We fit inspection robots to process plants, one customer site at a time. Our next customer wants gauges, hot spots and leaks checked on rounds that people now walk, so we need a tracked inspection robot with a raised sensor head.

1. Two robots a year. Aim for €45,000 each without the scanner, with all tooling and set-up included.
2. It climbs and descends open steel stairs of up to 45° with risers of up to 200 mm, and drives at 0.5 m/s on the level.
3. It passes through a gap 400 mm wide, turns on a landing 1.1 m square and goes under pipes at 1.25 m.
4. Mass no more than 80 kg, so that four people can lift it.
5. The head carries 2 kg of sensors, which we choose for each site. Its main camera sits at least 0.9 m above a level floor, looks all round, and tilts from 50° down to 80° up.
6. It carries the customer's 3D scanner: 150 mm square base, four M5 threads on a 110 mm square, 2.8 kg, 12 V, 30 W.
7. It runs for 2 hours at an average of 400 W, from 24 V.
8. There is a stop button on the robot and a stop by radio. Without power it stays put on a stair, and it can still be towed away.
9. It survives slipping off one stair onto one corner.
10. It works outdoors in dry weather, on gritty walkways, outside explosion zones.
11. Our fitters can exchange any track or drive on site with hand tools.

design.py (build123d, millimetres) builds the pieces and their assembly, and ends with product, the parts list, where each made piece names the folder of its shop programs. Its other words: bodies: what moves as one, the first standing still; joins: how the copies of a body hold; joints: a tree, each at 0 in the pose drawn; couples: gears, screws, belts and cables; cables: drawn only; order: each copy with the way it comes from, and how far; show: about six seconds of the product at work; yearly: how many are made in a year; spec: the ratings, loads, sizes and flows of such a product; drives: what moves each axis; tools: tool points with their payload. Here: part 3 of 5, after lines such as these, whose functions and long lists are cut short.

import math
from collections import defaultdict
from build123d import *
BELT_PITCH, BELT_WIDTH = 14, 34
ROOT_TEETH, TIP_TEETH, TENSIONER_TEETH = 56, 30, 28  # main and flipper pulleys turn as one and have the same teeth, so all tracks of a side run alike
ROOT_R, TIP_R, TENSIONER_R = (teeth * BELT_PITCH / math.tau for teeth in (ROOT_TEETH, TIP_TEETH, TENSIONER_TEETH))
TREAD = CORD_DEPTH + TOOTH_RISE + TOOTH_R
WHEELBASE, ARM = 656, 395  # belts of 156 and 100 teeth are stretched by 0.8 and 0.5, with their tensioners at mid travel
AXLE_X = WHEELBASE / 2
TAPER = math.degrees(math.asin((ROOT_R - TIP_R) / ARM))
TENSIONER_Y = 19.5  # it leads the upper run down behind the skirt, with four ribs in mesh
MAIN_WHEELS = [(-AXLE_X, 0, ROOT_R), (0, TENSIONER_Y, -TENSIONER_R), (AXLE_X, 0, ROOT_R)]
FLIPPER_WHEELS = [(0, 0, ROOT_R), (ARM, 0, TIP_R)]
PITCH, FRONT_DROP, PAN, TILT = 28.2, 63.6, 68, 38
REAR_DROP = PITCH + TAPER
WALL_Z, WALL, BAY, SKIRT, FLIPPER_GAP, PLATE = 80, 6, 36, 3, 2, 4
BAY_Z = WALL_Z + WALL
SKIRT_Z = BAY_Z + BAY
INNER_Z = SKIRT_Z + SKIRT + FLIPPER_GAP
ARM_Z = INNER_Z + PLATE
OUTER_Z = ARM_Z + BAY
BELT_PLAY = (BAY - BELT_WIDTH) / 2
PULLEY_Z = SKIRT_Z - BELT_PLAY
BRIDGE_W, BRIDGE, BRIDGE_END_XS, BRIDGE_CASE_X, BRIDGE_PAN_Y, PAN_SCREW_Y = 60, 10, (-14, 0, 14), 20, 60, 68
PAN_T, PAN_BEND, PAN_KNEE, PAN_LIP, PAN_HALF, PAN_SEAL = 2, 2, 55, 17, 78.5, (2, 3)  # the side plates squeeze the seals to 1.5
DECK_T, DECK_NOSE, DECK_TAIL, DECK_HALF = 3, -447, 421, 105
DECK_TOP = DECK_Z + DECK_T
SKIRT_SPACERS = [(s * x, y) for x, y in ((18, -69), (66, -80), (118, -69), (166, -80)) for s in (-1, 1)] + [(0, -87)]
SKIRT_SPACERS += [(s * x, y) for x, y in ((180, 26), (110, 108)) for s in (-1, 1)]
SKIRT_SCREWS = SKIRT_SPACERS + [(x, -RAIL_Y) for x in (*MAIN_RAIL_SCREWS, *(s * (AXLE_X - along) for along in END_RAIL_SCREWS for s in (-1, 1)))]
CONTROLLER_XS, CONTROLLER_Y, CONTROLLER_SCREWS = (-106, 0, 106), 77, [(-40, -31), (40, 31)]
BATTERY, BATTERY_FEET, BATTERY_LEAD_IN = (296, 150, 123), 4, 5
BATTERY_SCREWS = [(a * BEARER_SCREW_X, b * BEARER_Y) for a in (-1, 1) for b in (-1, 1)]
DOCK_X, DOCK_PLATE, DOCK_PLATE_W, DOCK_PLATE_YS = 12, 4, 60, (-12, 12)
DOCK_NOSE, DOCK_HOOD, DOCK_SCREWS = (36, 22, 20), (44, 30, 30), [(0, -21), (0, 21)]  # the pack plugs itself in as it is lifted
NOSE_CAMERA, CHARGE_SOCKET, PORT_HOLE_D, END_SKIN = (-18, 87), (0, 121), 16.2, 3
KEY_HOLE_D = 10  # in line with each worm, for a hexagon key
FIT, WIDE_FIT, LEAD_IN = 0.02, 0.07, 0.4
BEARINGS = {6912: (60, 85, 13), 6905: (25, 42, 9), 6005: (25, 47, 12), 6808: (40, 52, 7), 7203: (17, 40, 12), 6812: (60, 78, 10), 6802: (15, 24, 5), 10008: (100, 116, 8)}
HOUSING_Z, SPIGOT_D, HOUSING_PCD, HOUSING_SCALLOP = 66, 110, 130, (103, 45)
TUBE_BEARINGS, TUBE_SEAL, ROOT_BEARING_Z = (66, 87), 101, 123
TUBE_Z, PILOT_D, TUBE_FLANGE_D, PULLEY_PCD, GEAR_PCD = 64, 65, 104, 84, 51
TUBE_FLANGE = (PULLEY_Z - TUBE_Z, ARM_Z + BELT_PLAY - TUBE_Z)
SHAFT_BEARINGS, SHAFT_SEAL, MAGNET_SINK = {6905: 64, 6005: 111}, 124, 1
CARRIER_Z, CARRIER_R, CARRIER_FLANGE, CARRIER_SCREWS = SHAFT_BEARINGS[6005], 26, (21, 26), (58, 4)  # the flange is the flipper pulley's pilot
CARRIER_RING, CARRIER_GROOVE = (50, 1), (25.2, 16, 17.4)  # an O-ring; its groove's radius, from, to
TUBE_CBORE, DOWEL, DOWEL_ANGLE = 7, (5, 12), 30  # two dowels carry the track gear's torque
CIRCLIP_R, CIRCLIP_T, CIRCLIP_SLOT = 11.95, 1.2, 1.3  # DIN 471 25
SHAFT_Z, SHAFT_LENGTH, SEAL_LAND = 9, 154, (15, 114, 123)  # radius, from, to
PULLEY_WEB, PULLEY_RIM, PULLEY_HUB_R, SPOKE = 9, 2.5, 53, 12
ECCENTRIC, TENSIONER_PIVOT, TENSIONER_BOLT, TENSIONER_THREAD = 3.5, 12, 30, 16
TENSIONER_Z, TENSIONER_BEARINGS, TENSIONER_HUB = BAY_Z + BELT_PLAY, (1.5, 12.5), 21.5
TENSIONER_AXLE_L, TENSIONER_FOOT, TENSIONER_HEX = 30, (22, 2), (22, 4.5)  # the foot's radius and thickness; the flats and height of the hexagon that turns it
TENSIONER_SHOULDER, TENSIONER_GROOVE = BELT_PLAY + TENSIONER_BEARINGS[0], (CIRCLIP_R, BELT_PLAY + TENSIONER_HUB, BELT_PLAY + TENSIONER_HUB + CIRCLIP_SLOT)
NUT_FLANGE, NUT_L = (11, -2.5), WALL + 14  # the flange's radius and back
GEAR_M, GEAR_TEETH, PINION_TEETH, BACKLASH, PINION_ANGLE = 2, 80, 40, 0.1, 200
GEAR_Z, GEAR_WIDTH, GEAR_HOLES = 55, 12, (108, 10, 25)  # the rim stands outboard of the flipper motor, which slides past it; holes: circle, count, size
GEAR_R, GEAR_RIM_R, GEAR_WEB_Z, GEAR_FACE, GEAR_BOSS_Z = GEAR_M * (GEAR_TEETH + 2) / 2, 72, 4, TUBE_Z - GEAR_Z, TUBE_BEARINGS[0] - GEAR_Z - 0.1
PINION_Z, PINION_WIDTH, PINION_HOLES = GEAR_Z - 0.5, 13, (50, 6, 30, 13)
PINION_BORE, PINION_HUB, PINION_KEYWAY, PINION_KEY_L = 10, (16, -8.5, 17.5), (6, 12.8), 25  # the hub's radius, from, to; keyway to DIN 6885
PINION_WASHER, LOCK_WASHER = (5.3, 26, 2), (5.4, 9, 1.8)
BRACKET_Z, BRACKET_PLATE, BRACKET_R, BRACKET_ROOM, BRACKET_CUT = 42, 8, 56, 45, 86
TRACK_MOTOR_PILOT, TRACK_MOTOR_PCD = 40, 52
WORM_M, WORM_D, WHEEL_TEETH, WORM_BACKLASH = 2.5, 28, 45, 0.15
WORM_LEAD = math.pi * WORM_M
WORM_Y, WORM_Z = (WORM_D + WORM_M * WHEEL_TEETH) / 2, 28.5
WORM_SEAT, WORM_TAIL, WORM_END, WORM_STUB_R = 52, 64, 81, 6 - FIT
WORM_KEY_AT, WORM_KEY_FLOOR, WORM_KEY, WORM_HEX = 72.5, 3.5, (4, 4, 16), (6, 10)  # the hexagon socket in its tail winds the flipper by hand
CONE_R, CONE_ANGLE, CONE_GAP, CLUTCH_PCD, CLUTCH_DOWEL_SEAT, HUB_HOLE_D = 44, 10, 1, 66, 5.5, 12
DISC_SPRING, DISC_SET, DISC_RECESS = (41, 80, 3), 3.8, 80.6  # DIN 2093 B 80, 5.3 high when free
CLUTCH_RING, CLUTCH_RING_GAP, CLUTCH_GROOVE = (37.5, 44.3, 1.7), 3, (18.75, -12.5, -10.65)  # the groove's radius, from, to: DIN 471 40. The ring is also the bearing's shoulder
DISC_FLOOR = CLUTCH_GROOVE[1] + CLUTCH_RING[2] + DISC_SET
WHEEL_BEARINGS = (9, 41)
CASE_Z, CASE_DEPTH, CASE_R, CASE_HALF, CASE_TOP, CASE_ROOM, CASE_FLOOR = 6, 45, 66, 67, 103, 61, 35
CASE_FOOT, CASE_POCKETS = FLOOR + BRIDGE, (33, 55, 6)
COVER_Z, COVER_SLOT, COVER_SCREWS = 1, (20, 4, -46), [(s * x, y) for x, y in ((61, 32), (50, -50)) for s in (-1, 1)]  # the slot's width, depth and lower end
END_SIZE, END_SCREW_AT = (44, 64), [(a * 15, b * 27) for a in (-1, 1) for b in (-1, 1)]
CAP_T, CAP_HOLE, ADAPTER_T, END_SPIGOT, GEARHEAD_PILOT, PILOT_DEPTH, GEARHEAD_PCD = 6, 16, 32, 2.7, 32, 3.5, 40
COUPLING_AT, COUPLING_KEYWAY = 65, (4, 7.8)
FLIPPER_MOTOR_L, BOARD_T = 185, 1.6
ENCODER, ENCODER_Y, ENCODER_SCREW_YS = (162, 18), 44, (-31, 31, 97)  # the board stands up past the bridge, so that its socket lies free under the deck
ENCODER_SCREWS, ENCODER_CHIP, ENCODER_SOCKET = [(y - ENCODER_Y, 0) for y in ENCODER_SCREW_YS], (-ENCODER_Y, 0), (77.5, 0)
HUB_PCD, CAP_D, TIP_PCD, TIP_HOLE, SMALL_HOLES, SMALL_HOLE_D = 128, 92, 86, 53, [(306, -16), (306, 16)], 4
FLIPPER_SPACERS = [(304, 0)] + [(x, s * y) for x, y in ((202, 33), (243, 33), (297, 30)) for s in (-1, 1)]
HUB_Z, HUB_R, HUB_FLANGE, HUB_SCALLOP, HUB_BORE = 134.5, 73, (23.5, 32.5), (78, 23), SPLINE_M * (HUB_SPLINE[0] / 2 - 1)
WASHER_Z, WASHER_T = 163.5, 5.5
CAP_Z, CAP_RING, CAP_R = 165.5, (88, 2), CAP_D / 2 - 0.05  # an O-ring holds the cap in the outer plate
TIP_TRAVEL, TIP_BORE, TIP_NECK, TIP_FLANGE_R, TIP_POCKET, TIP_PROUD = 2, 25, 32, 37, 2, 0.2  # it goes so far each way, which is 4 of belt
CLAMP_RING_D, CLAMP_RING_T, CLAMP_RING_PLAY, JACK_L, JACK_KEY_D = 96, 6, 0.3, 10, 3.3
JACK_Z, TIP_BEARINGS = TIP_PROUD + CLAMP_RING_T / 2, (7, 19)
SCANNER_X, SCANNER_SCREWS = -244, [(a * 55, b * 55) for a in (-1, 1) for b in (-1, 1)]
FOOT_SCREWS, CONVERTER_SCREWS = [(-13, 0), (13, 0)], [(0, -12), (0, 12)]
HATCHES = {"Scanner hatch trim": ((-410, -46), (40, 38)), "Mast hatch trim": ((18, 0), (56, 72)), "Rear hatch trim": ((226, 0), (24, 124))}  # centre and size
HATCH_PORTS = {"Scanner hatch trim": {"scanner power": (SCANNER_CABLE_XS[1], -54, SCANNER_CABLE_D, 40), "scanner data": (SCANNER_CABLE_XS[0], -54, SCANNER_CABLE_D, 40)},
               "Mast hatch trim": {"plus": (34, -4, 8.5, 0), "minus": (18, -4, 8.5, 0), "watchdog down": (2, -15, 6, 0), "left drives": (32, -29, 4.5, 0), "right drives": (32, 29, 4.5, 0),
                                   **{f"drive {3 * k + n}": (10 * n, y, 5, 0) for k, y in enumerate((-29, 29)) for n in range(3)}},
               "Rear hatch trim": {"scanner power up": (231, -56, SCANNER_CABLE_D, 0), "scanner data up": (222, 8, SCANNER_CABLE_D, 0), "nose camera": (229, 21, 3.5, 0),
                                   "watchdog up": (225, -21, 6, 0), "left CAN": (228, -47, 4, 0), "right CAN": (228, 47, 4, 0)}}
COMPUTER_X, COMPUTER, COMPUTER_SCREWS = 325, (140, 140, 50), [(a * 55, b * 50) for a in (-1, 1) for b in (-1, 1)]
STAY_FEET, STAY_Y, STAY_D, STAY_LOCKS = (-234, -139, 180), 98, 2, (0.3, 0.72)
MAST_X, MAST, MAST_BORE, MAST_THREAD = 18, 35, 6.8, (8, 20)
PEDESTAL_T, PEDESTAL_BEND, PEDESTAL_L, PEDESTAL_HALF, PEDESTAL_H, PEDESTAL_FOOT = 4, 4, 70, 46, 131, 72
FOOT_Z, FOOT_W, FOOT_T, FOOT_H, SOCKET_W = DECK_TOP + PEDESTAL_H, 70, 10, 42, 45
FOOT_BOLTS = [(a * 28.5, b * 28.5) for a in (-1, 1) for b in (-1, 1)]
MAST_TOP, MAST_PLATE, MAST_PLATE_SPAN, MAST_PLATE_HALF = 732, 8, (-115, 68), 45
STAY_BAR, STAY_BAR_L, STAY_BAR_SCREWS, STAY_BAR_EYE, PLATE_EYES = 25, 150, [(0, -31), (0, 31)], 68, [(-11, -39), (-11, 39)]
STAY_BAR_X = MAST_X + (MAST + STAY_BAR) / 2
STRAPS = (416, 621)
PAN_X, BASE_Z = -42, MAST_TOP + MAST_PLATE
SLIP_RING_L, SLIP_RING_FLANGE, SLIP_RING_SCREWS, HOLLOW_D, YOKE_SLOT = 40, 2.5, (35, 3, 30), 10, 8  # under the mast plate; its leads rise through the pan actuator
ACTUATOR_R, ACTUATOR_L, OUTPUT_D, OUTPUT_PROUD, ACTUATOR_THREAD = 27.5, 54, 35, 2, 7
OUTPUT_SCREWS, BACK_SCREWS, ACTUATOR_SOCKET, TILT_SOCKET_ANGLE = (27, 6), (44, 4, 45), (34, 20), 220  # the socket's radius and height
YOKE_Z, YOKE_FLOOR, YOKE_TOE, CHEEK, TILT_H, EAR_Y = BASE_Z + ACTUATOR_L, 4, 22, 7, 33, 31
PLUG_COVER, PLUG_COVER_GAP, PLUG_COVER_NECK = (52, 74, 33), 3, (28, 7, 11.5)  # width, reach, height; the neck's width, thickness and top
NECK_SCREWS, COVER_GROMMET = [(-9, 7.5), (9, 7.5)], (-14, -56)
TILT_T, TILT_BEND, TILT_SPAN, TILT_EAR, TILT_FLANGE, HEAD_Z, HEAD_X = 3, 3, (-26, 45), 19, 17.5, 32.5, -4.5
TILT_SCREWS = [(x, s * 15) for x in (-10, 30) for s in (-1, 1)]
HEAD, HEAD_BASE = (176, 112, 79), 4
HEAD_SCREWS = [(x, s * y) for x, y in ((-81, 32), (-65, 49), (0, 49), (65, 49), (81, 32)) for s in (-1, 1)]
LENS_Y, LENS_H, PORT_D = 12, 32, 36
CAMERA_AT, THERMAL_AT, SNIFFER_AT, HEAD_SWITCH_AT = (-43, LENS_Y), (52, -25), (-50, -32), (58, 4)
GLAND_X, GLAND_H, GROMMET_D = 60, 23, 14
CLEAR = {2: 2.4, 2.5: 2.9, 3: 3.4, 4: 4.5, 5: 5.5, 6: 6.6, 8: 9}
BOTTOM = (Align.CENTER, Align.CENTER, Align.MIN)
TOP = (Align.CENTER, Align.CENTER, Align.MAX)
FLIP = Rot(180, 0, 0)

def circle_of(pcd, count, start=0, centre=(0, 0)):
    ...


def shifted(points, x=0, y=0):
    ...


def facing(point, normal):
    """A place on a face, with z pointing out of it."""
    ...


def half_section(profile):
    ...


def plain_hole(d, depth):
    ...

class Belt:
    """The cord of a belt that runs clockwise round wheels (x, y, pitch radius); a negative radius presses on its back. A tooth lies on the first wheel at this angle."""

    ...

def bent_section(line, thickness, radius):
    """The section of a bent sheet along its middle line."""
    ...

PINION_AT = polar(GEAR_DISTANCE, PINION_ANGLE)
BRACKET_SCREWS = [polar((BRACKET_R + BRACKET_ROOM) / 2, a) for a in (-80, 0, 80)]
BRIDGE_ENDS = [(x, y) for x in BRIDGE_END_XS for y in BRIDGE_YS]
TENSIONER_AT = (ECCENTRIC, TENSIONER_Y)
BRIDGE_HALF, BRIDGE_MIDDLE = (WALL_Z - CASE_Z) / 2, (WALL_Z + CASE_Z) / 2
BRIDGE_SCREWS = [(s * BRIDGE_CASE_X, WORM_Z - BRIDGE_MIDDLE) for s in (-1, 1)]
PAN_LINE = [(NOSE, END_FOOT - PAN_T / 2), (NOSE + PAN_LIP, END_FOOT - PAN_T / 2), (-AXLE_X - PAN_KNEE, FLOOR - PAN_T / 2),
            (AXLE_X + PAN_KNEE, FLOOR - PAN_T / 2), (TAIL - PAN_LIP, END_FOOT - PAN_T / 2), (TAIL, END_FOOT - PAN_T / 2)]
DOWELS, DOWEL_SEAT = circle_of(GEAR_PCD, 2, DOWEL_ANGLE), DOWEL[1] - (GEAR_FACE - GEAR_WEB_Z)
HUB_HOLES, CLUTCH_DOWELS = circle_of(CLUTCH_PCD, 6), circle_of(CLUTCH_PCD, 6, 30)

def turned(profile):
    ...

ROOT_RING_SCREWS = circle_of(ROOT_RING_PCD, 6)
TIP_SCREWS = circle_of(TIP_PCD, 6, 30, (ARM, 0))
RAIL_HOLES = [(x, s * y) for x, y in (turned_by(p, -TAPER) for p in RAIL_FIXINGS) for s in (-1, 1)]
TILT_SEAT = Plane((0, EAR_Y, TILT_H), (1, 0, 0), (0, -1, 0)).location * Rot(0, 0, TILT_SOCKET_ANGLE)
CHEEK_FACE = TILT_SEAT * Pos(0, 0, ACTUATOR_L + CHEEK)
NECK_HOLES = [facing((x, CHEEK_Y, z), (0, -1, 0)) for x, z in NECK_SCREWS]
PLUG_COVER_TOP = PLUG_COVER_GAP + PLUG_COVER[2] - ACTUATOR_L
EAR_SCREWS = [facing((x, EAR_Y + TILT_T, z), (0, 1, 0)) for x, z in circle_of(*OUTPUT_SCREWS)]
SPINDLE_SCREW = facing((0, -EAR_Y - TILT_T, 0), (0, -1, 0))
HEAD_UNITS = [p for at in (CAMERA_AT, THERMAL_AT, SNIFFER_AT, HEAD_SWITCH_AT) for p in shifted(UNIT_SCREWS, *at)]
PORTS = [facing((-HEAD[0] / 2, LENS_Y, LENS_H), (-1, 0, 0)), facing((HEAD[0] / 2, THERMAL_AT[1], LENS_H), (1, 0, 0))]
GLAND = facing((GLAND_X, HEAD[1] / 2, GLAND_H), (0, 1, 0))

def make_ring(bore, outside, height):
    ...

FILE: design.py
def make_lip_seal(bore, outside, width):
    r, rim = bore / 2, outside / 2 + 0.04
    return turned([(rim, 0), (rim, width), (r + 1, width), (r + 1, 3), (r, 2.4), (r, 1.6), (r + 2.4, 0.8), (r + 2.4, width - 1.5), (rim - 1.5, width - 1.5), (rim - 1.5, 0)])


def make_o_ring(bore, cord):
    with BuildPart() as ring:
        Torus((bore + cord) / 2, cord / 2)
    return ring.part


def make_disc_spring():
    """As set; it bears with its rim on z = 0."""
    bore, outside, t = DISC_SPRING
    return turned([(outside / 2, 0), (outside / 2, t), (bore / 2, DISC_SET), (bore / 2, DISC_SET - t)])


def make_circlip():
    with BuildPart() as clip:
        with BuildSketch():
            with Locations((-0.8, 0)):
                Circle(14.6)
            with Locations((14.2, -3), (14.2, 3)):
                Circle(2.6)
                Circle(1, mode=Mode.SUBTRACT)
            Circle(CIRCLIP_R, mode=Mode.SUBTRACT)
            Rectangle(20, 1.6, align=(Align.MIN, Align.CENTER), mode=Mode.SUBTRACT)
        extrude(amount=CIRCLIP_T)
    return clip.part


def make_clutch_ring():
    with BuildPart() as ring:
        add(make_ring(*CLUTCH_RING))
        Box(CLUTCH_RING[1], CLUTCH_RING_GAP, BAY, align=(Align.MIN, Align.CENTER, Align.CENTER), mode=Mode.SUBTRACT)
    return ring.part


def make_key(width, height, length):
    with BuildPart() as key:
        with BuildSketch():
            SlotOverall(length, width)
        extrude(amount=height)
    return key.part


def make_belt(cord):
    with BuildPart() as belt:
        extrude(Face(cord.side(1), [cord.side(-1)]), amount=BELT_WIDTH, dir=(0, 0, 1))
    return belt.part


def make_pan_seal():
    """Along one edge of the belly pan; drawn free."""
    with BuildPart() as seal:
        extrude(Plane.XZ * bent_section(shifted(PAN_LINE, y=(PAN_T - PAN_SEAL[1]) / 2), PAN_SEAL[1], PAN_BEND), amount=PAN_SEAL[0] / 2, both=True)
    return seal.part


def gear_motor(profile, size, pcd, socket):
    """The gearhead's face lies on z = 0, its shaft points to +z, and its cable socket to -x."""
    with BuildPart() as motor:
        revolve(half_section(profile), Axis.Z)
        with Locations(*circle_of(pcd, 4, 45)):
            plain_hole(size, 13)
        with Locations((0, 0, socket[1])):
            Cylinder(6, socket[0], rotation=(0, -90, 0), align=BOTTOM)
    return motor.part


def make_flipper_motor():
    return gear_motor([(0, -6), (6.1, -6), (6.1, 3), (GEARHEAD_PILOT / 2 - FIT, 3), (GEARHEAD_PILOT / 2 - FIT, 0), (26, 0, 0.5), (26, -65, 0.5), (25, -65), (25, -145, 1),
                       (22, -145), (22, -FLIPPER_MOTOR_L, 2), (0, -FLIPPER_MOTOR_L)], 4, GEARHEAD_PCD, (28, -170))


def make_flipper_motor_shaft():
    with BuildPart() as shaft:
        revolve(half_section([(0, -5.9), (6 - FIT, -5.9), (6 - FIT, 17.5, 0.5), (0, 17.5)]), Axis.Z)
        with Locations((5.5, 0, 11)):
            Box(4, 3.96, 12)
    return shaft.part


def make_track_motor():
    return gear_motor([(0, -6), (12.6, -6), (12.6, 3), (TRACK_MOTOR_PILOT / 2 - FIT, 3), (TRACK_MOTOR_PILOT / 2 - FIT, 0), (35, 0, 1), (35, -52), (40, -52, 1), (40, -94, 1),
                       (31, -94), (31, -119, 2), (0, -119)], 5, TRACK_MOTOR_PCD, (37, -106))


TRACK_SHAFT_SEAT, TRACK_SHAFT_END = (PINION_Z + z - BRACKET_Z for z in (PINION_HUB[1], PINION_HUB[2] - 0.3))


def make_track_motor_shaft():
    """With its 6 x 6 key."""
    with BuildPart() as shaft:
        revolve(half_section([(0, -5.9), (12.5, -5.9), (12.5, TRACK_SHAFT_SEAT), (PINION_BORE - FIT, TRACK_SHAFT_SEAT), (PINION_BORE - FIT, TRACK_SHAFT_END, 0.5), (0, TRACK_SHAFT_END)]), Axis.Z)
        with Locations((PINION_BORE - 0.5, 0, (TRACK_SHAFT_SEAT + TRACK_SHAFT_END) / 2)):
            Box(PINION_KEYWAY[0], PINION_KEYWAY[0] - 2 * FIT, PINION_KEY_L)
        with Locations((0, 0, TRACK_SHAFT_END)):
            plain_hole(5, 13)
    return shaft.part


def make_actuator():
    """The output's face lies on z = 0; the two sockets, in and out, stand toward +x."""
    bore = OUTPUT_D / 2 + 0.1
    with BuildPart() as case:
        revolve(half_section([(HOLLOW_D / 2, 10, 0.5), (bore, 10), (bore, OUTPUT_PROUD), (ACTUATOR_R, OUTPUT_PROUD, 1), (ACTUATOR_R, ACTUATOR_L, 1), (HOLLOW_D / 2, ACTUATOR_L, 1)]), Axis.Z)
        with Locations((ACTUATOR_SOCKET[0], 0, ACTUATOR_SOCKET[1])):
            Box(10, 12, 10, align=(Align.MAX, Align.CENTER, Align.CENTER))
        with Locations(*[(x, y, ACTUATOR_L) for x, y in circle_of(*BACK_SCREWS)]):
            plain_hole(3, ACTUATOR_THREAD)
    return case.part


def make_actuator_output():
    with BuildPart() as output:
        revolve(half_section([(HOLLOW_D / 2 + 0.5, 0), (OUTPUT_D / 2, 0, 0.5), (OUTPUT_D / 2, 9.9), (HOLLOW_D / 2 + 0.5, 9.9)]), Axis.Z)
        with Locations(*[Pos(x, y, 0) * FLIP for x, y in circle_of(*OUTPUT_SCREWS)]):
            plain_hole(3, ACTUATOR_THREAD)
    return output.part


ROTOR_TOP = MAST_PLATE + 16


def make_slip_ring():
    """Its flange's face lies on z = 0."""
    with BuildPart() as ring:
        revolve(half_section([(0, -SLIP_RING_L), (11, -SLIP_RING_L, 1), (11, -SLIP_RING_FLANGE), (22.25, -SLIP_RING_FLANGE), (22.25, 0), (4, 0), (4, -6), (0, -6)]), Axis.Z)
        with Locations(*circle_of(*SLIP_RING_SCREWS)):
            plain_hole(CLEAR[3], SLIP_RING_FLANGE)
    return ring.part


def make_slip_ring_rotor():
    """Its collar sits tight in the pan actuator's hollow case."""
    collar = HOLLOW_D / 2 + 0.01
    return turned([(0, -5.9), (3.9, -5.9), (3.9, ROTOR_TOP - 5), (collar, ROTOR_TOP - 5), (collar, ROTOR_TOP, 0.5), (0, ROTOR_TOP)])


CONTROLLER_PLUGS, CONTROLLER_TOP = (-28, -14, 0, 14, 28), 40


def make_controller():
    with BuildPart() as controller:
        with BuildSketch():
            RectangleRounded(90, 70, 3)
            with Locations(*[(-x, y) for x, y in CONTROLLER_SCREWS]):
                Circle(CLEAR[3] / 2, mode=Mode.SUBTRACT)
        extrude(amount=3)
        Box(70, 66, 20, align=BOTTOM)
        with Locations(*[(x, CONTROLLER_TOP, 12) for x in CONTROLLER_PLUGS]):
            Box(12, 8, 11, align=(Align.CENTER, Align.MAX, Align.CENTER))
    return controller.part


PLUG = (9, 7, 8)


def boxed_unit(size, screw, holes, corner=3, fins=0, studs=(), lens=None, sockets=()):
    """A cased unit standing on z = 0, with tapped holes below; studs are terminals on top, and a lens is (x of its front, height, diameter)."""
    length, width, height = size
    with BuildPart() as unit:
        with BuildSketch():
            RectangleRounded(length, width, corner)
        extrude(amount=height)
        if fins:
            with Locations((0, 0, height)), GridLocations(0, width / (fins + 1), 1, fins):
                Box(length, width / (fins + 1) / 2, 7, align=TOP, mode=Mode.SUBTRACT)
        if studs:
            with Locations(*[(x, y, height) for x, y in studs]):
                Cylinder(5.5, 8, align=BOTTOM)
        if sockets:
            with Locations(*sockets):
                Box(*PLUG, align=BOTTOM)
        if lens:
            with Locations((0, 0, lens[1])):
                Cylinder(lens[2] / 2, abs(lens[0]), rotation=(0, math.copysign(90, lens[0]), 0), align=BOTTOM)
        with Locations(*[Pos(x, y, 0) * FLIP for x, y in holes]):
            plain_hole(screw, 2 * screw)
    return unit.part


def make_battery():
    """On four feet with blind inserts; its socket lies at the bottom of a well, where no finger reaches."""
    length, width, height = BATTERY
    with BuildPart() as pack:
        with BuildSketch():
            RectangleRounded(length, width, 6)
        extrude(amount=height)
        chamfer(pack.edges().group_by(Axis.Z)[-1], BATTERY_LEAD_IN)
        with Locations(*BATTERY_SCREWS):
            Cylinder(7, BATTERY_FEET, align=TOP)
        with Locations(*[Pos(x, y, -BATTERY_FEET) * FLIP for x, y in BATTERY_SCREWS]):
            plain_hole(5, 10)
        with BuildSketch(Plane.XY.offset(height)):
            with Locations((DOCK_X, 0)):
                RectangleRounded(DOCK_NOSE[0] + 0.6, DOCK_NOSE[1] + 0.6, 4.3)
        extrude(amount=-15, mode=Mode.SUBTRACT)
    return pack.part


DOCK_FLANGE = 4


def make_battery_dock():
    """Its flange lies on z = 0, and its tapered nose below."""
    with BuildPart() as dock:
        with BuildSketch():
            RectangleRounded(*DOCK_NOSE[:2], 4)
        extrude(amount=-DOCK_NOSE[2])
        chamfer(dock.edges().group_by(Axis.Z)[0], 3)
        with BuildSketch():
            RectangleRounded(DOCK_HOOD[0], DOCK_PLATE_W - 8, 4)
            with Locations(*DOCK_SCREWS):
                Circle(CLEAR[4] / 2, mode=Mode.SUBTRACT)
        extrude(amount=DOCK_FLANGE)
        with BuildSketch():
            RectangleRounded(*DOCK_HOOD[:2], 4)
        extrude(amount=DOCK_HOOD[2])
    return dock.part


STUDS = [(0, -11), (0, 11)]
SWITCH, FUSE, CONTACTOR, CONVERTER, STABILISER = (46, 50, 44), (36, 50, 30), (42, 42, 54), (24, 84, 112), (56, 66, 22)
ROUTER, IMU, REAR_CAMERA, SAFETY_RELAY, REGULATOR = (50, 64, 76), (36, 28, 20), (36, 28, 36), (90, 64, 23), (90, 50, 35)
ZOOM_CAMERA, THERMAL_CAMERA, SNIFFER, HEAD_SWITCH = (62, 46, 56), (36, 30, 47), (36, 20, 24), (36, 20, 40)


def sockets_on(size, end, *spots):
    """Plugged sockets on a unit's -x or +x face, each at (y, z)."""
    return [facing((end * size[0] / 2, y, z), (end, 0, 0)) for y, z in spots]


SOCKETS = {
    "Contactor": [facing((0, -CONTACTOR[1] / 2, 34), (0, -1, 0))],
    "Converter 12 V": sockets_on(CONVERTER, -1, (10, 92), (30, 100)) + sockets_on(CONVERTER, 1, (-8, 72), (14, 66), (30, 60)),
    "Converter 5 V": sockets_on(CONVERTER, -1, (-10, 92)) + sockets_on(CONVERTER, 1, (4, 66)),
    "Converter 24 V": sockets_on(STABILISER, -1, (12, 9)),
    "Computer": sockets_on(COMPUTER, -1, *[(y, 22) for y in range(-49, 50, 14)], (52, 36), (-35, 36)) + sockets_on(COMPUTER, 1, (-56, 30)),
    "Router": sockets_on(ROUTER, -1, (-20, 20), (-8, 20), (-14, 36), (-14, 56)),
    "Safety relay": sockets_on(SAFETY_RELAY, -1, (-10, 12)),
    "Shunt regulator": sockets_on(REGULATOR, -1, (14, 28)),
    "Inertial unit": sockets_on(IMU, -1, (4, 12)),
    "Rear camera": [facing((0, -REAR_CAMERA[1] / 2, 22), (0, -1, 0))],
    "Zoom camera": sockets_on(ZOOM_CAMERA, 1, (10, 26)),
    "Thermal camera": sockets_on(THERMAL_CAMERA, -1, (4, 26)),
    "Gas and sound sensor": sockets_on(SNIFFER, 1, (0, 16)),
    "Head switch": sockets_on(HEAD_SWITCH, -1, (0, 10), (0, 21), (0, 32)) + [facing((GLAND_X - HEAD_SWITCH_AT[0], HEAD_SWITCH[1] / 2, GLAND_H), (0, 1, 0))],
}


def make_main_switch():
    with BuildPart() as switch:
        add(boxed_unit(SWITCH, 4, FOOT_SCREWS, 8, studs=shifted(STUDS, 14)))
        with Locations((-8, 0, SWITCH[2])):
            Cylinder(13, 6, align=BOTTOM)
            Box(8, 30, 18, align=BOTTOM)
    return switch.part


def make_panel_unit(thread, barrel, head, height):
    """Through a panel at z = 0, held by a lock nut behind it."""
    return turned([(0, -barrel), (thread / 2, -barrel, 0.5), (thread / 2, 0), (head / 2, 0), (head / 2, height, 0.3 * height), (0, height)])


def make_key_switch():
    with BuildPart() as switch:
        add(make_panel_unit(16, 28, 20, 6))
        with Locations((0, 0, 6)):
            Box(7, 1.6, 5, align=TOP, mode=Mode.SUBTRACT)
    return switch.part


def make_stop_button():
    return turned([(0, -40), (11, -40, 0.5), (11, 0), (14, 0), (14, 3), (9, 4), (9, 8), (15, 9), (15, 14), (11, 17), (0, 18)])


SCANNER_W, SCANNER_SHOULDER, SCANNER_H, TURRET_H, EYE_H, EYE_R, EYE_LEAN = 150, 126, 182, 32, 272, 40, -25


def make_scanner():
    with BuildPart() as scanner:
        with BuildSketch():
            RectangleRounded(SCANNER_W, SCANNER_W, 16)
        extrude(amount=SCANNER_H)
        revolve(half_section([(0, 0), (101, 0), (101, SCANNER_SHOULDER), (72, SCANNER_H), (0, SCANNER_H)]), Axis.Z, mode=Mode.INTERSECT)
        with Locations(*[Pos(x, y, 0) * FLIP for x, y in SCANNER_SCREWS]):
            plain_hole(5, 10)
        with Locations(*[facing((x, s * SCANNER_W / 2, 14), (0, s, 0)) for x in (-42, 28) for s in (-1, 1)]):
            plain_hole(6, 2)
    return scanner.part


def make_scanner_turret():
    return turned([(0, 0), (43, 0), (43, 6), (35, 21), (20, TURRET_H), (0, TURRET_H)])


def make_scanner_eye():
    """About the eye's centre: a bowl on a neck."""
    foot = SCANNER_H + TURRET_H - EYE_H
    with BuildPart() as eye:
        Sphere(EYE_R, arc_size2=0, rotation=(0, EYE_LEAN, 0), align=None)
        revolve(half_section([(0, foot), (19, foot), (14, foot + 8), (14, -EYE_R + 10), (0, -EYE_R + 10)]), Axis.Z)
    return eye.part


def make_scanner_dome():
    with BuildPart() as dome:
        Cylinder(EYE_R, 40, align=BOTTOM)
        fillet(dome.edges().group_by(Axis.Z)[-1], 22)
    return dome.part


def make_scanner_plug():
    """An angled plug on z = 0, with its lead toward +x."""
    with BuildPart() as plug:
        Cylinder(10, 24, align=BOTTOM)
        with Locations((0, 0, 14)):
            Cylinder(8, 36, rotation=(0, 90, 0), align=BOTTOM)
    return plug.part


XT60, QS8 = (16, 8, 30), (36, 14, 45)


def make_power_plug(length, width, height):
    """Socket and plug, mated; the bevelled end keys them."""
    with BuildPart() as plug:
        with BuildSketch() as outline:
            Rectangle(length, width)
            chamfer(outline.vertices().group_by(Axis.X)[0], width / 3)
        extrude(amount=height)
        with Locations((0, -width / 2, 0.75 * height), (0, width / 2, 0.75 * height)):
            Box(length / 2, 1.4, height / 4, mode=Mode.SUBTRACT)
    return plug.part


def make_stop_radio():
    with BuildPart() as radio:
        Box(6, 26, 9, align=BOTTOM)
        Box(BOARD_T, 26, 72, align=BOTTOM)
        with Locations((2, 0, 28)):
            Box(3, 18, 24)
    return radio.part


def make_standoff(height, stud=0):
    with BuildPart() as standoff:
        with BuildSketch():
            RegularPolygon(2.75, 6, major_radius=False)
        extrude(amount=height)
        with Locations((0, 0, height)):
            plain_hole(3, 8)
        if stud:
            Cylinder(1.5, stud, align=TOP)
        else:
            Cylinder(1.5, 8, align=BOTTOM, mode=Mode.SUBTRACT)
    return standoff.part


EYE_CENTRE, EYE_RING, EYE_WIRE = 9, 5, 1.6


def make_eye_bolt():
    with BuildPart() as bolt:
        revolve(half_section([(0, -8), (2, -8, 0.4), (2, 0), (4.5, 0), (4.5, 1.5), (3, 3.5), (0, 3.5)]), Axis.Z)
        with Locations((0, 0, EYE_CENTRE)):
            Torus(EYE_RING, EYE_WIRE, rotation=(0, 90, 0))
        Cylinder(1.4, 4.5, align=BOTTOM)
    return bolt.part


def make_grommet(wall, hole=GROMMET_D, bore=6):
    r = hole / 2
    return turned([(bore / 2, 2), (bore / 2, -wall - 1.5), (r + 1.5, -wall - 1.5, 0.8), (r + 1.5, -wall), (r, -wall), (r, 0), (r + 2, 0), (r + 2, 2, 0.8)])


def make_blanking_plug():
    r = KEY_HOLE_D / 2
    return turned([(0, 2), (0, -END_SKIN - 1.5), (r + 1, -END_SKIN - 1.5, 0.8), (r + 1, -END_SKIN), (r, -END_SKIN), (r, 0), (r + 2, 0), (r + 2, 2, 0.8)])


def make_stay(name):
    """Wire rope along z, between the wires of two eye bolts."""
    # Each end passes through its eye and back into a rope lock, where it is pulled taut
    length, loop = STAY_LENGTHS[name], 4
    inset = loop - STAY_D / 2 - EYE_WIRE - 0.05
    with BuildPart() as stay:
        with Locations((0, 0, inset), (0, 0, length - inset)):
            Torus(loop, STAY_D / 2, rotation=(90, 0, 0))
        with Locations((0, 0, length / 2)):
            Cylinder(0.49 * STAY_D, length - 2 * (inset + loop))
        with Locations(*[(0, 0, share * length) for share in STAY_LOCKS]):
            Cylinder(3, 9)
    return stay.part


def make_hatch_trim(name):
    (x0, y0), (width, length) = HATCHES[name]
    with BuildPart() as trim:
        with BuildSketch(Plane.XY.offset(-1)):
            RectangleRounded(width + 5, length + 5, 10.5)
        extrude(amount=DECK_T + 2)
        with BuildSketch(Plane.XY.offset(-1)):
            RectangleRounded(width - 2, length - 2, 7)
        extrude(amount=DECK_T, mode=Mode.SUBTRACT)
        with BuildSketch():
            Rectangle(2 * width, 2 * length)
            RectangleRounded(width, length, 8, mode=Mode.SUBTRACT)
        extrude(amount=DECK_T, mode=Mode.SUBTRACT)
        for x, y, d, lean in HATCH_PORTS[name].values():
            with Locations((x - x0, y - y0, DECK_T)):
                Cylinder(d / 2 + 0.05, 4 * DECK_T, rotation=(-lean, 0, 0), mode=Mode.SUBTRACT)
    return trim.part


def make_strap():
    with BuildPart() as strap:
        with BuildSketch():
            with Locations((3.5, 0)):
                RectangleRounded(MAST + 10, MAST + 3, 6)
                RectangleRounded(MAST + 7, MAST, 4.5, mode=Mode.SUBTRACT)
        extrude(amount=8, both=True)
    return strap.part


# ======== Where each copy goes, and in which order

HULL = Pos(0, 0, ROOT_R + TREAD) * Rot(0, PITCH, 0) * Pos(-AXLE_X, 0, 0)
DECK = HULL * Pos(0, 0, DECK_TOP)
TURRET = HULL * Pos(PAN_X, 0, YOKE_Z) * Rot(0, 0, PAN)
CRADLE = TURRET * Pos(0, 0, TILT_H) * Rot(0, TILT, 0)
CHIN = CRADLE * Pos(HEAD_X, -LENS_Y, HEAD_Z)  # the zoom camera lies over the pan axis
HEAD_FLOOR = CHIN * Pos(0, 0, HEAD_BASE)
SIDES, ENDS = {"left": -1, "right": 1}, {"front": -1, "rear": 1}
SCREW_NAMES = {"ISO4762": "Cap screw", "ISO7380": "Button screw", "ISO10642": "Sunk screw"}
CAP, BUTTON, SUNK = SCREW_NAMES
# The belts' teeth stand so that the grooves of all pulleys take them
FLIPPER_BELT, MAIN_BELT = Belt(FLIPPER_WHEELS, 180), Belt(MAIN_WHEELS, FRONT_DROP + 30)
places, bodies, joins, screws_used = defaultdict(list), {"hull": []}, [], {}


def point(frame, *xyz):
    return [round(v, 4) for v in (frame * Pos(*xyz)).position]


def way(frame, *xyz):
    return [round(v, 6) for v in (frame * Pos(*xyz)).position - frame.position]


def spots(frame, points, z=0, turn=Rot(0, 0, 0)):
    return [frame * Pos(x, y, z) * turn for x, y in points]


def new_copy(piece, place, body):
    places[piece].append(place)
    name = f"{piece}-{len(places[piece])}"
    bodies.setdefault(body, []).append(name)
    return name


def join(how, first, second):
    joins.extend([a, b, how] for a in first for b in second)


class Steps(list):
    """A run of assembly steps. Pieces come from their own +z, or from -z if the travel is negative."""

    def put(self, piece, where, travel, body="hull", come=None, **more):
        where = where if isinstance(where, list) else [where]
        names = [new_copy(piece, place, body) for place in where]
        self.append({"put": names, "from": come or way(where[0], 0, 0, math.copysign(1, travel)), "travel": abs(travel), **more})
        return names

    def unit(self, parts, come, travel, **more):
        names = [new_copy(*part) for part in parts]
        self.append({"put": names, "from": come, "travel": travel, **more})
        return names

    def screws(self, standard, size, length, where, body="hull", spare=2):
        name = f"{SCREW_NAMES[standard]} M{size}x{length}"
        screws_used[name] = standard, size, length
        return self.put(name, where, length + spare, body)

    def bearing(self, number, place, travel, inner_body, outer_body):
        inner, outer = self.unit([(f"Bearing {number} inner ring", place, inner_body), (f"Bearing {number} outer ring", place, outer_body)],
                                 way(place, 0, 0, math.copysign(1, travel)), abs(travel))
        return [inner], [outer]

    def group(self, name, steps, come, travel):
        self.extend([{"group": name, "steps": steps}, {"put": [f"@{name}"], "from": come, "travel": travel}])


class Corner:
    """One of the four pivots. Its frame has z outward along the pivot and y up."""

    def __init__(self, end, side):
        self.name, self.end, self.side = f"{end} {side}", ENDS[end], SIDES[side]
        self.flipper, self.worm, self.idler = f"{self.name} flipper", f"{self.name} worm", f"{self.name} idler"
        self.wheel, self.pinion = f"{self.name} wheel", f"{side} pinion"
        self.inward = self.end * self.side
        self.driven = self.inward < 0
        self.frame = side_frame(self.side) * Pos(-self.inward * AXLE_X, 0, 0)
        drop = FRONT_DROP if end == "front" else REAR_DROP
        self.angle = -drop if self.side > 0 else 180 + drop
        self.arm = self.frame * Rot(0, 0, self.angle)
        groove, step = MAIN_BELT.groove(1 + self.end), 360 / ROOT_TEETH
        self.spin = math.remainder(-self.side * groove, step)
        self.pulley_spin = min((30, 90, 150), key=lambda hole: abs(math.remainder(self.spin + hole - self.angle, step)))
        self.tube = self.frame * Rot(0, 0, self.spin)
        self.worm_axis = self.frame * Plane(origin=(0, WORM_Y, WORM_Z), x_dir=(0, -1, 0), z_dir=(self.inward, 0, 0)).location
        self.copies = {}


def side_frame(side):
    return HULL * Plane(origin=(0, 0, 0), x_dir=(-side, 0, 0), z_dir=(0, side, 0)).location


corners = [Corner(end, side) for side in SIDES for end in ENDS]


def clutch_steps(c):
    steps, middle, body = Steps(), c.arm * Pos(0, 0, WORM_Z), c.flipper
    hub = steps.put("Wheel hub", middle, 45, body)
    join("press", steps.put("Dowel", spots(middle, CLUTCH_DOWELS, CONE_GAP + CLUTCH_DOWEL_SEAT - DOWEL[1]), -DOWEL[1] - 2, body), hub)
    c.copies["wheel"] = steps.put("Worm wheel", middle, -35, body)
    steps.put("Clutch cone", middle, -25, body)
    steps.put("Disc spring", middle * Pos(0, 0, DISC_FLOOR) * FLIP, 16, body)
    join("snap", steps.put("Clutch ring", middle * Pos(0, 0, CLUTCH_GROOVE[1]), -12, body), hub)  # it is wound into its groove while a press holds the spring down
    for z, travel in zip(WHEEL_BEARINGS, (-10, 10)):
        inner, _ = steps.bearing(6808, c.frame * Pos(0, 0, z), travel, body, "hull")
        join("press", inner, hub)
    return steps

def gearbox_steps(c):
    steps, back, toward_motor = Steps(), way(c.frame, 0, 0, -1), way(c.worm_axis, 0, 0, 1)
    steps.put("Worm case", c.frame * Pos(0, 0, CASE_Z), 60)
    for s, y in ((1, CASE_TOP), (-1, CASE_FOOT)):
        bridge = c.frame * Plane((0, y, BRIDGE_MIDDLE), (-s, 0, 0), (0, s, 0)).location
        steps.put("Gearbox bridge", bridge, 10)
        steps.screws(SUNK, 5, 20, spots(bridge, BRIDGE_SCREWS, BRIDGE))
    steps.group(f"{c.name} clutch", clutch_steps(c), back, 45)

    lid, board = Steps(), c.frame * Pos(0, ENCODER_Y, COVER_Z + COVER_SLOT[1] - BOARD_T) * Rot(0, 0, 90)
    lid.put("Case cover", c.frame * Pos(0, 0, COVER_Z), 30)
    encoder = lid.put("Encoder board", board, -10)
    lid.screws(BUTTON, 2.5, 6, spots(board, ENCODER_SCREWS[:2], 0, FLIP))
    join("glue", lid.put("Encoder washer", spots(board, ENCODER_SCREWS[2:], BOARD_T), 5), encoder)
    steps.group(f"{c.name} cover", lid, back, 20)
    steps.screws(SUNK, 4, 12, spots(c.frame, COVER_SCREWS, COVER_Z, FLIP))
    steps.screws(BUTTON, 2.5, 8, spots(board, ENCODER_SCREWS[2:], 0, FLIP))

    spun = c.worm_axis * Rot(0, 0, WHEEL_TEETH * c.inward * math.remainder(c.angle - 90, 360 / WHEEL_TEETH))
    worm = steps.put("Worm", spun, 135, c.worm, lead=WORM_LEAD, at=point(spun, 0, 0, 0))
    for end in (c.worm_axis * FLIP, c.worm_axis):
        inner, _ = steps.bearing(7203, end * Pos(0, 0, WORM_SEAT), 32, c.worm, "hull")
        join("press", inner, worm)
        steps.put("Worm shim", end * Pos(0, 0, WORM_TAIL), 22)
    cap = c.worm_axis * FLIP * Pos(0, 0, CASE_HALF) * Rot(0, 0, 90)
    steps.put("Worm cap", cap, 10)
    steps.screws(BUTTON, 4, 12, spots(cap, END_SCREW_AT, CAP_T))
    join("press", steps.put("Worm key", spun * Plane((WORM_KEY_FLOOR, 0, WORM_KEY_AT), (0, 0, 1), (1, 0, 0)).location, 6, c.worm), worm)  # keys are tapped into P9 keyways
    steps.put("Coupling", spun * Pos(0, 0, COUPLING_AT), 20, c.worm)

    drive, adapter, face = Steps(), c.worm_axis * Pos(0, 0, CASE_HALF) * Rot(0, 0, 90), Pos(0, 0, CASE_HALF + ADAPTER_T) * FLIP
    drive.put("Motor adapter", adapter, 40)
    c.copies["motor"] = drive.unit([("Flipper motor", c.worm_axis * face, "hull"), ("Flipper motor shaft", spun * face, c.worm)], toward_motor, 25)
    drive.screws(CAP, 4, 20, spots(adapter, circle_of(GEARHEAD_PCD, 4, 45), ADAPTER_T - 12, FLIP))
    steps.group(f"{c.name} motor", drive, toward_motor, 36)
    steps.screws(CAP, 4, 40, spots(adapter, END_SCREW_AT, ADAPTER_T))
    c.copies["worm set"] = worm + c.copies["wheel"]
    return steps


def corner_steps(c, steps):
    housing = steps.put("Bearing housing", c.frame * Pos(0, 0, HOUSING_Z), 30)
    steps.screws(BUTTON, 6, 16, spots(c.frame, circle_of(HOUSING_PCD, 6), WALL_Z, FLIP))
    outboard, _ = steps.bearing(6912, c.frame * Pos(0, 0, TUBE_BEARINGS[1]), 26, c.wheel, "hull")
    join("press", steps.put("Tube seal", c.frame * Pos(0, 0, TUBE_SEAL), 12), housing)

    wheel = Steps()
    tube = c.copies["tube"] = wheel.put("Track tube", c.tube * Pos(0, 0, TUBE_Z), 80, c.wheel)
    _, outer = wheel.bearing(6905, c.frame * Pos(0, 0, SHAFT_BEARINGS[6905]), -12, c.flipper, c.wheel)
    join("press", outer, tube)
    root, _ = wheel.bearing(10008, c.frame * Pos(0, 0, ROOT_BEARING_Z), 16, c.wheel, c.flipper)
    if c.driven:
        join("press", wheel.put("Dowel", spots(c.tube, DOWELS, GEAR_Z + GEAR_WEB_Z), -DOWEL[1], c.wheel), tube)
    c.copies["main pulley"] = wheel.put("Main pulley", c.tube * Pos(0, 0, PULLEY_Z) * FLIP, 60, c.wheel)
    wheel.screws(CAP, 5, 12, spots(c.tube, circle_of(PULLEY_PCD, 6), TUBE_Z + TUBE_FLANGE[1] - TUBE_CBORE), c.wheel)
    steps.group(c.wheel, wheel, way(c.frame, 0, 0, 1), 55)  # a sleeve from inboard backs the outboard bearing's inner ring
    steps.put("Bearing spacer", c.tube * Pos(0, 0, TUBE_BEARINGS[0] + BEARINGS[6912][2]), -30, c.wheel)
    inboard, _ = steps.bearing(6912, c.frame * Pos(0, 0, TUBE_BEARINGS[0]), -22, c.wheel, "hull")
    join("press", outboard + inboard + root, tube)
    c.copies["gear"] = steps.put("Track gear" if c.driven else "End ring", c.tube * Pos(0, 0, GEAR_Z), -20, c.wheel)
    steps.screws(CAP, 5, 16, spots(c.tube, circle_of(GEAR_PCD, 6), GEAR_Z + GEAR_WEB_Z, FLIP), c.wheel)


def flipper_drive_steps(c, steps):
    """Into the joined hull; backward, these steps take one gearbox out."""
    steps.group(f"{c.name} gearbox", gearbox_steps(c), way(HULL, c.end, 0, 0), 420)
    unit, seat = Steps(), c.tube * Pos(0, 0, CARRIER_Z)
    carrier = unit.put("Shaft carrier", seat, 30, c.wheel)
    _, outer = unit.bearing(6005, seat, -14, c.flipper, c.wheel)
    join("press", outer + unit.put("Shaft seal", c.frame * Pos(0, 0, SHAFT_SEAL), 16, c.wheel), carrier)
    join("press", unit.put("Carrier ring", seat * Pos(0, 0, sum(CARRIER_GROOVE[1:]) / 2), -20, c.wheel), carrier + c.copies["tube"])
    shaft = unit.put("Flipper shaft", c.arm * Pos(0, 0, SHAFT_Z), 135, c.flipper)
    join("snap", unit.put("Circlip", c.arm * Pos(0, 0, CARRIER_Z - CIRCLIP_T), -110, c.flipper), shaft)  # it is spread with pliers and let into its groove
    join("glue", unit.put("Encoder magnet", c.arm * Pos(0, 0, SHAFT_Z + MAGNET_SINK - 3), -6, c.flipper), shaft)
    steps.group(f"{c.name} shaft", unit, way(c.frame, 0, 0, 1), 135)
    steps.screws(BUTTON, 3, 12, spots(seat, circle_of(*CARRIER_SCREWS), CARRIER_FLANGE[1]), c.wheel)
    steps.screws(CAP, 5, 16, spots(c.frame, BRIDGE_ENDS, BAY_Z), spare=BAY)


def track_drive_steps(c, steps):
    drive, axis = Steps(), c.frame * Pos(*PINION_AT, 0)
    bracket = axis * Rot(0, 0, PINION_ANGLE)
    mesh = math.remainder(c.spin - PINION_ANGLE, 360 / GEAR_TEETH) * GEAR_TEETH / PINION_TEETH
    spun = bracket * Rot(0, 0, 180 + 180 / PINION_TEETH - mesh)
    drive.put("Motor bracket", bracket * Pos(0, 0, BRACKET_Z), 50)
    c.copies["track motor"] = drive.unit([("Track motor", bracket * Pos(0, 0, BRACKET_Z) * Rot(0, 0, 90), "hull"), ("Track motor shaft", spun * Pos(0, 0, BRACKET_Z), c.pinion)],
                                         way(axis, 0, 0, -1), 28)
    drive.screws(SUNK, 5, 16, spots(bracket, circle_of(TRACK_MOTOR_PCD, 4, 45), BRACKET_Z + BRACKET_PLATE))
    c.copies["pinion"] = drive.put("Track pinion", spun * Pos(0, 0, PINION_Z), 38, c.pinion)
    end = spun * Pos(0, 0, PINION_Z + PINION_HUB[2])
    drive.put("Pinion washer", end, 18, c.pinion)
    drive.put("Lock washer", end * Pos(0, 0, PINION_WASHER[2]), 16, c.pinion)
    drive.screws(BUTTON, 5, 12, end * Pos(0, 0, PINION_WASHER[2] + LOCK_WASHER[2]), c.pinion)
    steps.group(f"{c.name} track motor", drive, way(axis, 0, 0, -1), 80)
    steps.screws(SUNK, 5, 16, spots(bracket, BRACKET_SCREWS, BAY_Z))


def tensioner_frame(s):
    return side_frame(s) * Pos(0, TENSIONER_Y, 0)


def tensioner_steps(side, steps):
    s, body, roller = SIDES[side], f"{side} tensioner", Steps()
    axis, groove = tensioner_frame(s), MAIN_BELT.groove(1)
    tensioners[side] = roller.put("Tensioner wheel", axis * Rot(0, 0, -s * groove) * Pos(0, 0, TENSIONER_Z), 40, body)
    for z, travel in zip(TENSIONER_BEARINGS, (-12, 24)):
        _, outer = roller.bearing(6905, axis * Pos(0, 0, TENSIONER_Z + z), travel, "hull", body)
        join("press", outer, tensioners[side])
    axle = roller.put("Tensioner axle", axis * Pos(0, 0, BAY_Z), -32)
    join("snap", roller.put("Circlip", axis * Pos(0, 0, BAY_Z + TENSIONER_GROOVE[1]), 15), axle)
    steps.group(body, roller, way(axis, 0, 0, 1), 40)
    steps.put("Tensioner bolt", axis * Pos(ECCENTRIC, 0, BAY_Z + TENSIONER_AXLE_L), TENSIONER_BOLT + 8)


def side_steps(side):
    steps, frame = Steps(), side_frame(SIDES[side])
    plate = steps.put(f"{side.title()} side plate", frame * Pos(0, 0, WALL_Z), 20)
    join("press", steps.put("Tensioner nut", frame * Pos(*TENSIONER_AT, WALL_Z), -NUT_L - 2), plate)
    steps.put("Main rail", frame * Pos(0, 0, BAY_Z) * Rot(0, 0, 180), 40)
    steps.put("End rail", [frame * Pos(AXLE_X, 0, BAY_Z) * Rot(0, 0, 180), frame * Pos(-AXLE_X, 0, SKIRT_Z) * FLIP], 40)
    steps.put("Skirt spacer", spots(frame, SKIRT_SPACERS, BAY_Z), 40)
    steps.screws(SUNK, 3, 16, spots(frame, SKIRT_SCREWS, WALL_Z, FLIP))
    steps.put("Motor controller", spots(frame, [(x, CONTROLLER_Y) for x in CONTROLLER_XS], WALL_Z, Rot(0, 180, 0)), 25)
    steps.screws(CAP, 3, 8, spots(frame, [p for x in CONTROLLER_XS for p in shifted(CONTROLLER_SCREWS, x, CONTROLLER_Y)], WALL_Z - 3, FLIP))
    for c in corners:
        if c.side == SIDES[side]:
            corner_steps(c, steps)
            if c.driven:
                track_drive_steps(c, steps)
    tensioner_steps(side, steps)
    return steps


def tip_axle_steps(steps, face, body):
    """One half, on a plate's inner face."""
    steps.put("Tip axle", face, 10, body)
    steps.put("Jack screw", face * facing((JACK_L - TIP_NECK - CLAMP_RING_PLAY - TIP_TRAVEL, 0, JACK_Z), (1, 0, 0)), JACK_L + 2, body)
    steps.put("Clamp ring", face * Pos(0, 0, TIP_PROUD), 20, body)


def flipper_steps(c, steps):
    frame, tip, body = Steps(), c.arm * Pos(ARM, 0, 0), c.flipper
    frame.put("Inner plate", c.arm * Pos(0, 0, INNER_Z), 10, body)
    frame.put("Root ring", c.arm * Pos(0, 0, ROOT_BEARING_Z), -10, body)
    frame.screws(SUNK, 3, 8, spots(c.arm, ROOT_RING_SCREWS, ARM_Z), body)
    tip_axle_steps(frame, tip * Pos(0, 0, ARM_Z), body)
    frame.screws(SUNK, 4, 10, spots(c.arm, TIP_SCREWS, INNER_Z, FLIP), body)
    frame.put("Flipper spacer", spots(c.arm, FLIPPER_SPACERS, ARM_Z), 10, body)
    frame.put("Flipper rail", [c.arm * Pos(0, 0, ARM_Z + BAY / 2) * Rot(turn, 0, 0) * Rot(0, 0, -TAPER) * Pos(0, 0, -BAY / 2) for turn in (0, 180)], 10, body)
    frame.screws(SUNK, 4, 14, spots(c.arm, RAIL_HOLES + FLIPPER_SPACERS, INNER_Z, FLIP), body)
    roller = Steps()
    c.copies["idler"] = roller.put("Tip idler", tip * Pos(0, 0, ARM_Z + BELT_PLAY), 40, c.idler)
    for z, travel in zip(TIP_BEARINGS, (-20, 20)):
        _, outer = roller.bearing(6812, tip * Pos(0, 0, ARM_Z + z), travel, body, c.idler)
        join("press", outer, c.copies["idler"])
    frame.group(c.idler, roller, way(tip, 0, 0, 1), 40)
    steps.group(f"{c.name} frame", frame, way(tip, 0, 0, 1), 45)

    wheel = c.tube * Pos(0, 0, ARM_Z + BELT_PLAY) * Rot(0, 0, c.pulley_spin)
    c.copies["pulley"] = steps.put("Flipper pulley", wheel, 40, c.wheel)
    steps.screws(CAP, 5, 16, spots(wheel, circle_of(PULLEY_PCD, 6), PULLEY_WEB), c.wheel)
    steps.put("Flipper hub", c.arm * Pos(0, 0, HUB_Z), 36, body)
    steps.put("Hub washer", c.arm * Pos(0, 0, WASHER_Z), 10, body)
    steps.screws(SUNK, 6, 16, c.arm * Pos(0, 0, WASHER_Z + WASHER_T), body)
    c.copies["belt"] = steps.put("Flipper track", c.arm * Pos(0, 0, ARM_Z + BELT_PLAY), 45, body)
    outside = Steps()  # the belt goes on with the axle drawn back, and is tensioned when the flipper is shut
    plate = outside.put("Outer plate", c.arm * Pos(0, 0, OUTER_Z + PLATE) * FLIP, -10, body)
    tip_axle_steps(outside, tip * Pos(0, 0, OUTER_Z) * FLIP, body)
    outside.screws(BUTTON, 4, 10, spots(c.arm, TIP_SCREWS, OUTER_Z + PLATE), body)
    steps.group(f"{c.name} outer plate", outside, way(tip, 0, 0, 1), 25)
    steps.screws(BUTTON, 6, 12, spots(c.arm, circle_of(HUB_PCD, 6, 30), OUTER_Z + PLATE), body)
    steps.screws(BUTTON, 4, 12, spots(c.arm, RAIL_HOLES + FLIPPER_SPACERS, OUTER_Z + PLATE), body)
    lid = Steps()
    cap = lid.put("Hub cap", c.arm * Pos(0, 0, CAP_Z), 10, body)
    join("press", lid.put("Cap ring", c.arm * Pos(0, 0, OUTER_Z + PLATE / 2), -10, body), cap + plate)
    steps.group(f"{c.name} cap", lid, way(tip, 0, 0, 1), 10)


def head_steps():
    steps, floor = Steps(), HEAD_FLOOR
    steps.put("Head base", CHIN, 10, "head")
    for piece, at in (("Zoom camera", CAMERA_AT), ("Thermal camera", THERMAL_AT), ("Gas and sound sensor", SNIFFER_AT), ("Head switch", HEAD_SWITCH_AT)):
        steps.put(piece, floor * Pos(*at, 0), 10, "head")
    steps.screws(SUNK, 3, 8, spots(CHIN, HEAD_UNITS, 0, FLIP), "head")
    shell = steps.put("Head shell", floor, 80, "head")
    steps.put("Tapping screw", spots(CHIN, HEAD_SCREWS, 0, FLIP), 15, "head")
    steps.put("Grommet", floor * GLAND, 8, "head")
    for port, window in zip(PORTS, ("Glass window", "Germanium window")):
        bezel = steps.put("Lens bezel", floor * port * Pos(0, 0, -4), 8, "head")
        join("glue", bezel, shell), join("glue", steps.put(window, floor * port * Pos(0, 0, -2), 6, "head"), bezel)
    steps.put("Tilt bracket", CRADLE, -10, "head")
    steps.screws(SUNK, 3, 8, spots(CRADLE, TILT_SCREWS, HEAD_Z - TILT_T, FLIP), "head")
    return steps


def pan_tilt_steps(steps):
    up, base, cheek = way(HULL, 0, 0, 1), HULL * Pos(PAN_X, 0, BASE_Z), TURRET * CHEEK_FACE
    actuators["pan"] = steps.unit([("Actuator output", base, "hull"), ("Actuator", base * Rot(0, 0, PAN - 90), "turret")], up, 10)
    steps.screws(SUNK, 3, 14, spots(base, circle_of(*OUTPUT_SCREWS), -MAST_PLATE, FLIP))
    under = base * Pos(0, 0, -MAST_PLATE)
    _, rotor = steps.unit([("Slip ring", under, "hull"), ("Slip ring rotor", under, "turret")], way(HULL, 0, 0, -1), 30)
    join("press", [rotor], actuators["pan"][1:])
    steps.screws(BUTTON, 3, 8, spots(under, circle_of(*SLIP_RING_SCREWS), -SLIP_RING_FLANGE, FLIP))
    fork, pivot, seat_floor = Steps(), Steps(), cheek * Pos(0, 0, -BEARINGS[6802][2])
    fork.put("Tilt yoke", TURRET, 10, "turret")
    spindle = pivot.put("Spindle", seat_floor, 8, "head")
    inner, _ = pivot.bearing(6802, seat_floor, -8, "head", "turret")
    join("press", inner, spindle)
    fork.group("spindle", pivot, way(cheek, 0, 0, 1), 8)
    steps.group("yoke", fork, up, 10)
    steps.screws(SUNK, 3, 10, spots(TURRET, circle_of(*BACK_SCREWS), YOKE_FLOOR), "turret")
    output = CRADLE * Plane((0, EAR_Y, 0), (1, 0, 0), (0, -1, 0)).location
    actuators["tilt"] = steps.unit([("Actuator", TURRET * TILT_SEAT, "turret"), ("Actuator output", output, "head")], up, 60)
    steps.screws(SUNK, 3, 12, spots(cheek, circle_of(*BACK_SCREWS)), "turret")
    steps.put("Plug cover", TURRET, 40, "turret", way(TURRET, 0, -1, 0))
    steps.screws(BUTTON, 3, 12, [TURRET * place * Pos(0, 0, PLUG_COVER_NECK[1]) for place in NECK_HOLES], "turret")
    steps.put("Grommet", TURRET * Pos(*COVER_GROMMET, PLUG_COVER_TOP), 8, "turret")
    steps.group("head", head_steps(), way(CRADLE, 0, 0, 1), 55)
    steps.screws(BUTTON, 3, 8, [CRADLE * place for place in EAR_SCREWS], "head")
    steps.screws(BUTTON, 5, 8, CRADLE * SPINDLE_SCREW, "head")


def mast_steps():
    steps, foot, top = Steps(), HULL * Pos(MAST_X, 0, FOOT_Z), HULL * Pos(0, 0, MAST_TOP)
    steps.put("Mast foot", foot, 10)
    mast = steps.put("Mast", foot * Pos(0, 0, FOOT_T), 40)
    steps.screws(CAP, 8, 25, foot * FLIP)
    steps.put("Pedestal leg", [DECK * Pos(MAST_X, 0, 0) * Rot(0, 0, turn) for turn in (0, 180)], -15)
    steps.screws(CAP, 5, 12, spots(foot, FOOT_BOLTS, -PEDESTAL_T, FLIP))
    for height in STRAPS:
        join("tie", steps.put("Cable strap", HULL * Pos(MAST_X, 0, height), 10, in_place="wound"), mast)
    steps.put("Mast plate", top, 10)
    steps.screws(SUNK, 8, 25, top * Pos(MAST_X, 0, MAST_PLATE))
    steps.put("Stay bar", top * Pos(STAY_BAR_X, 0, 0), 30, come=way(HULL, 1, 0, 0))
    steps.screws(SUNK, 5, 20, spots(top, shifted(STAY_BAR_SCREWS, STAY_BAR_X), MAST_PLATE))
    steps.put("Eye bolt", spots(top, PLATE_EYES, 0, FLIP) + spots(top, [(STAY_BAR_X, s * STAY_BAR_EYE) for s in (-1, 1)], -STAY_BAR, FLIP), 12)
    pan_tilt_steps(steps)
    return steps


# Each stay runs from an eye at the mast's top to one on the deck
STAY_TOPS = [(*PLATE_EYES[1], MAST_TOP), *[(STAY_BAR_X, STAY_BAR_EYE, MAST_TOP - STAY_BAR)] * 2]
STAYS = {name: [(Vector(x, s * y, z - EYE_CENTRE - EYE_RING), Vector(foot, s * STAY_Y, DECK_TOP + EYE_CENTRE + EYE_RING)) for s in (-1, 1)]
         for name, foot, (x, y, z) in zip(("Front stay", "Middle stay", "Rear stay"), STAY_FEET, STAY_TOPS)}
STAY_LENGTHS = {name: (top - foot).length for name, ((top, foot), _) in STAYS.items()}


def eye_at(spot):
    gaps = [(place.position - (HULL * Pos(spot)).position).length for place in places["Eye bolt"]]
    return f"Eye bolt-{gaps.index(min(gaps)) + 1}"
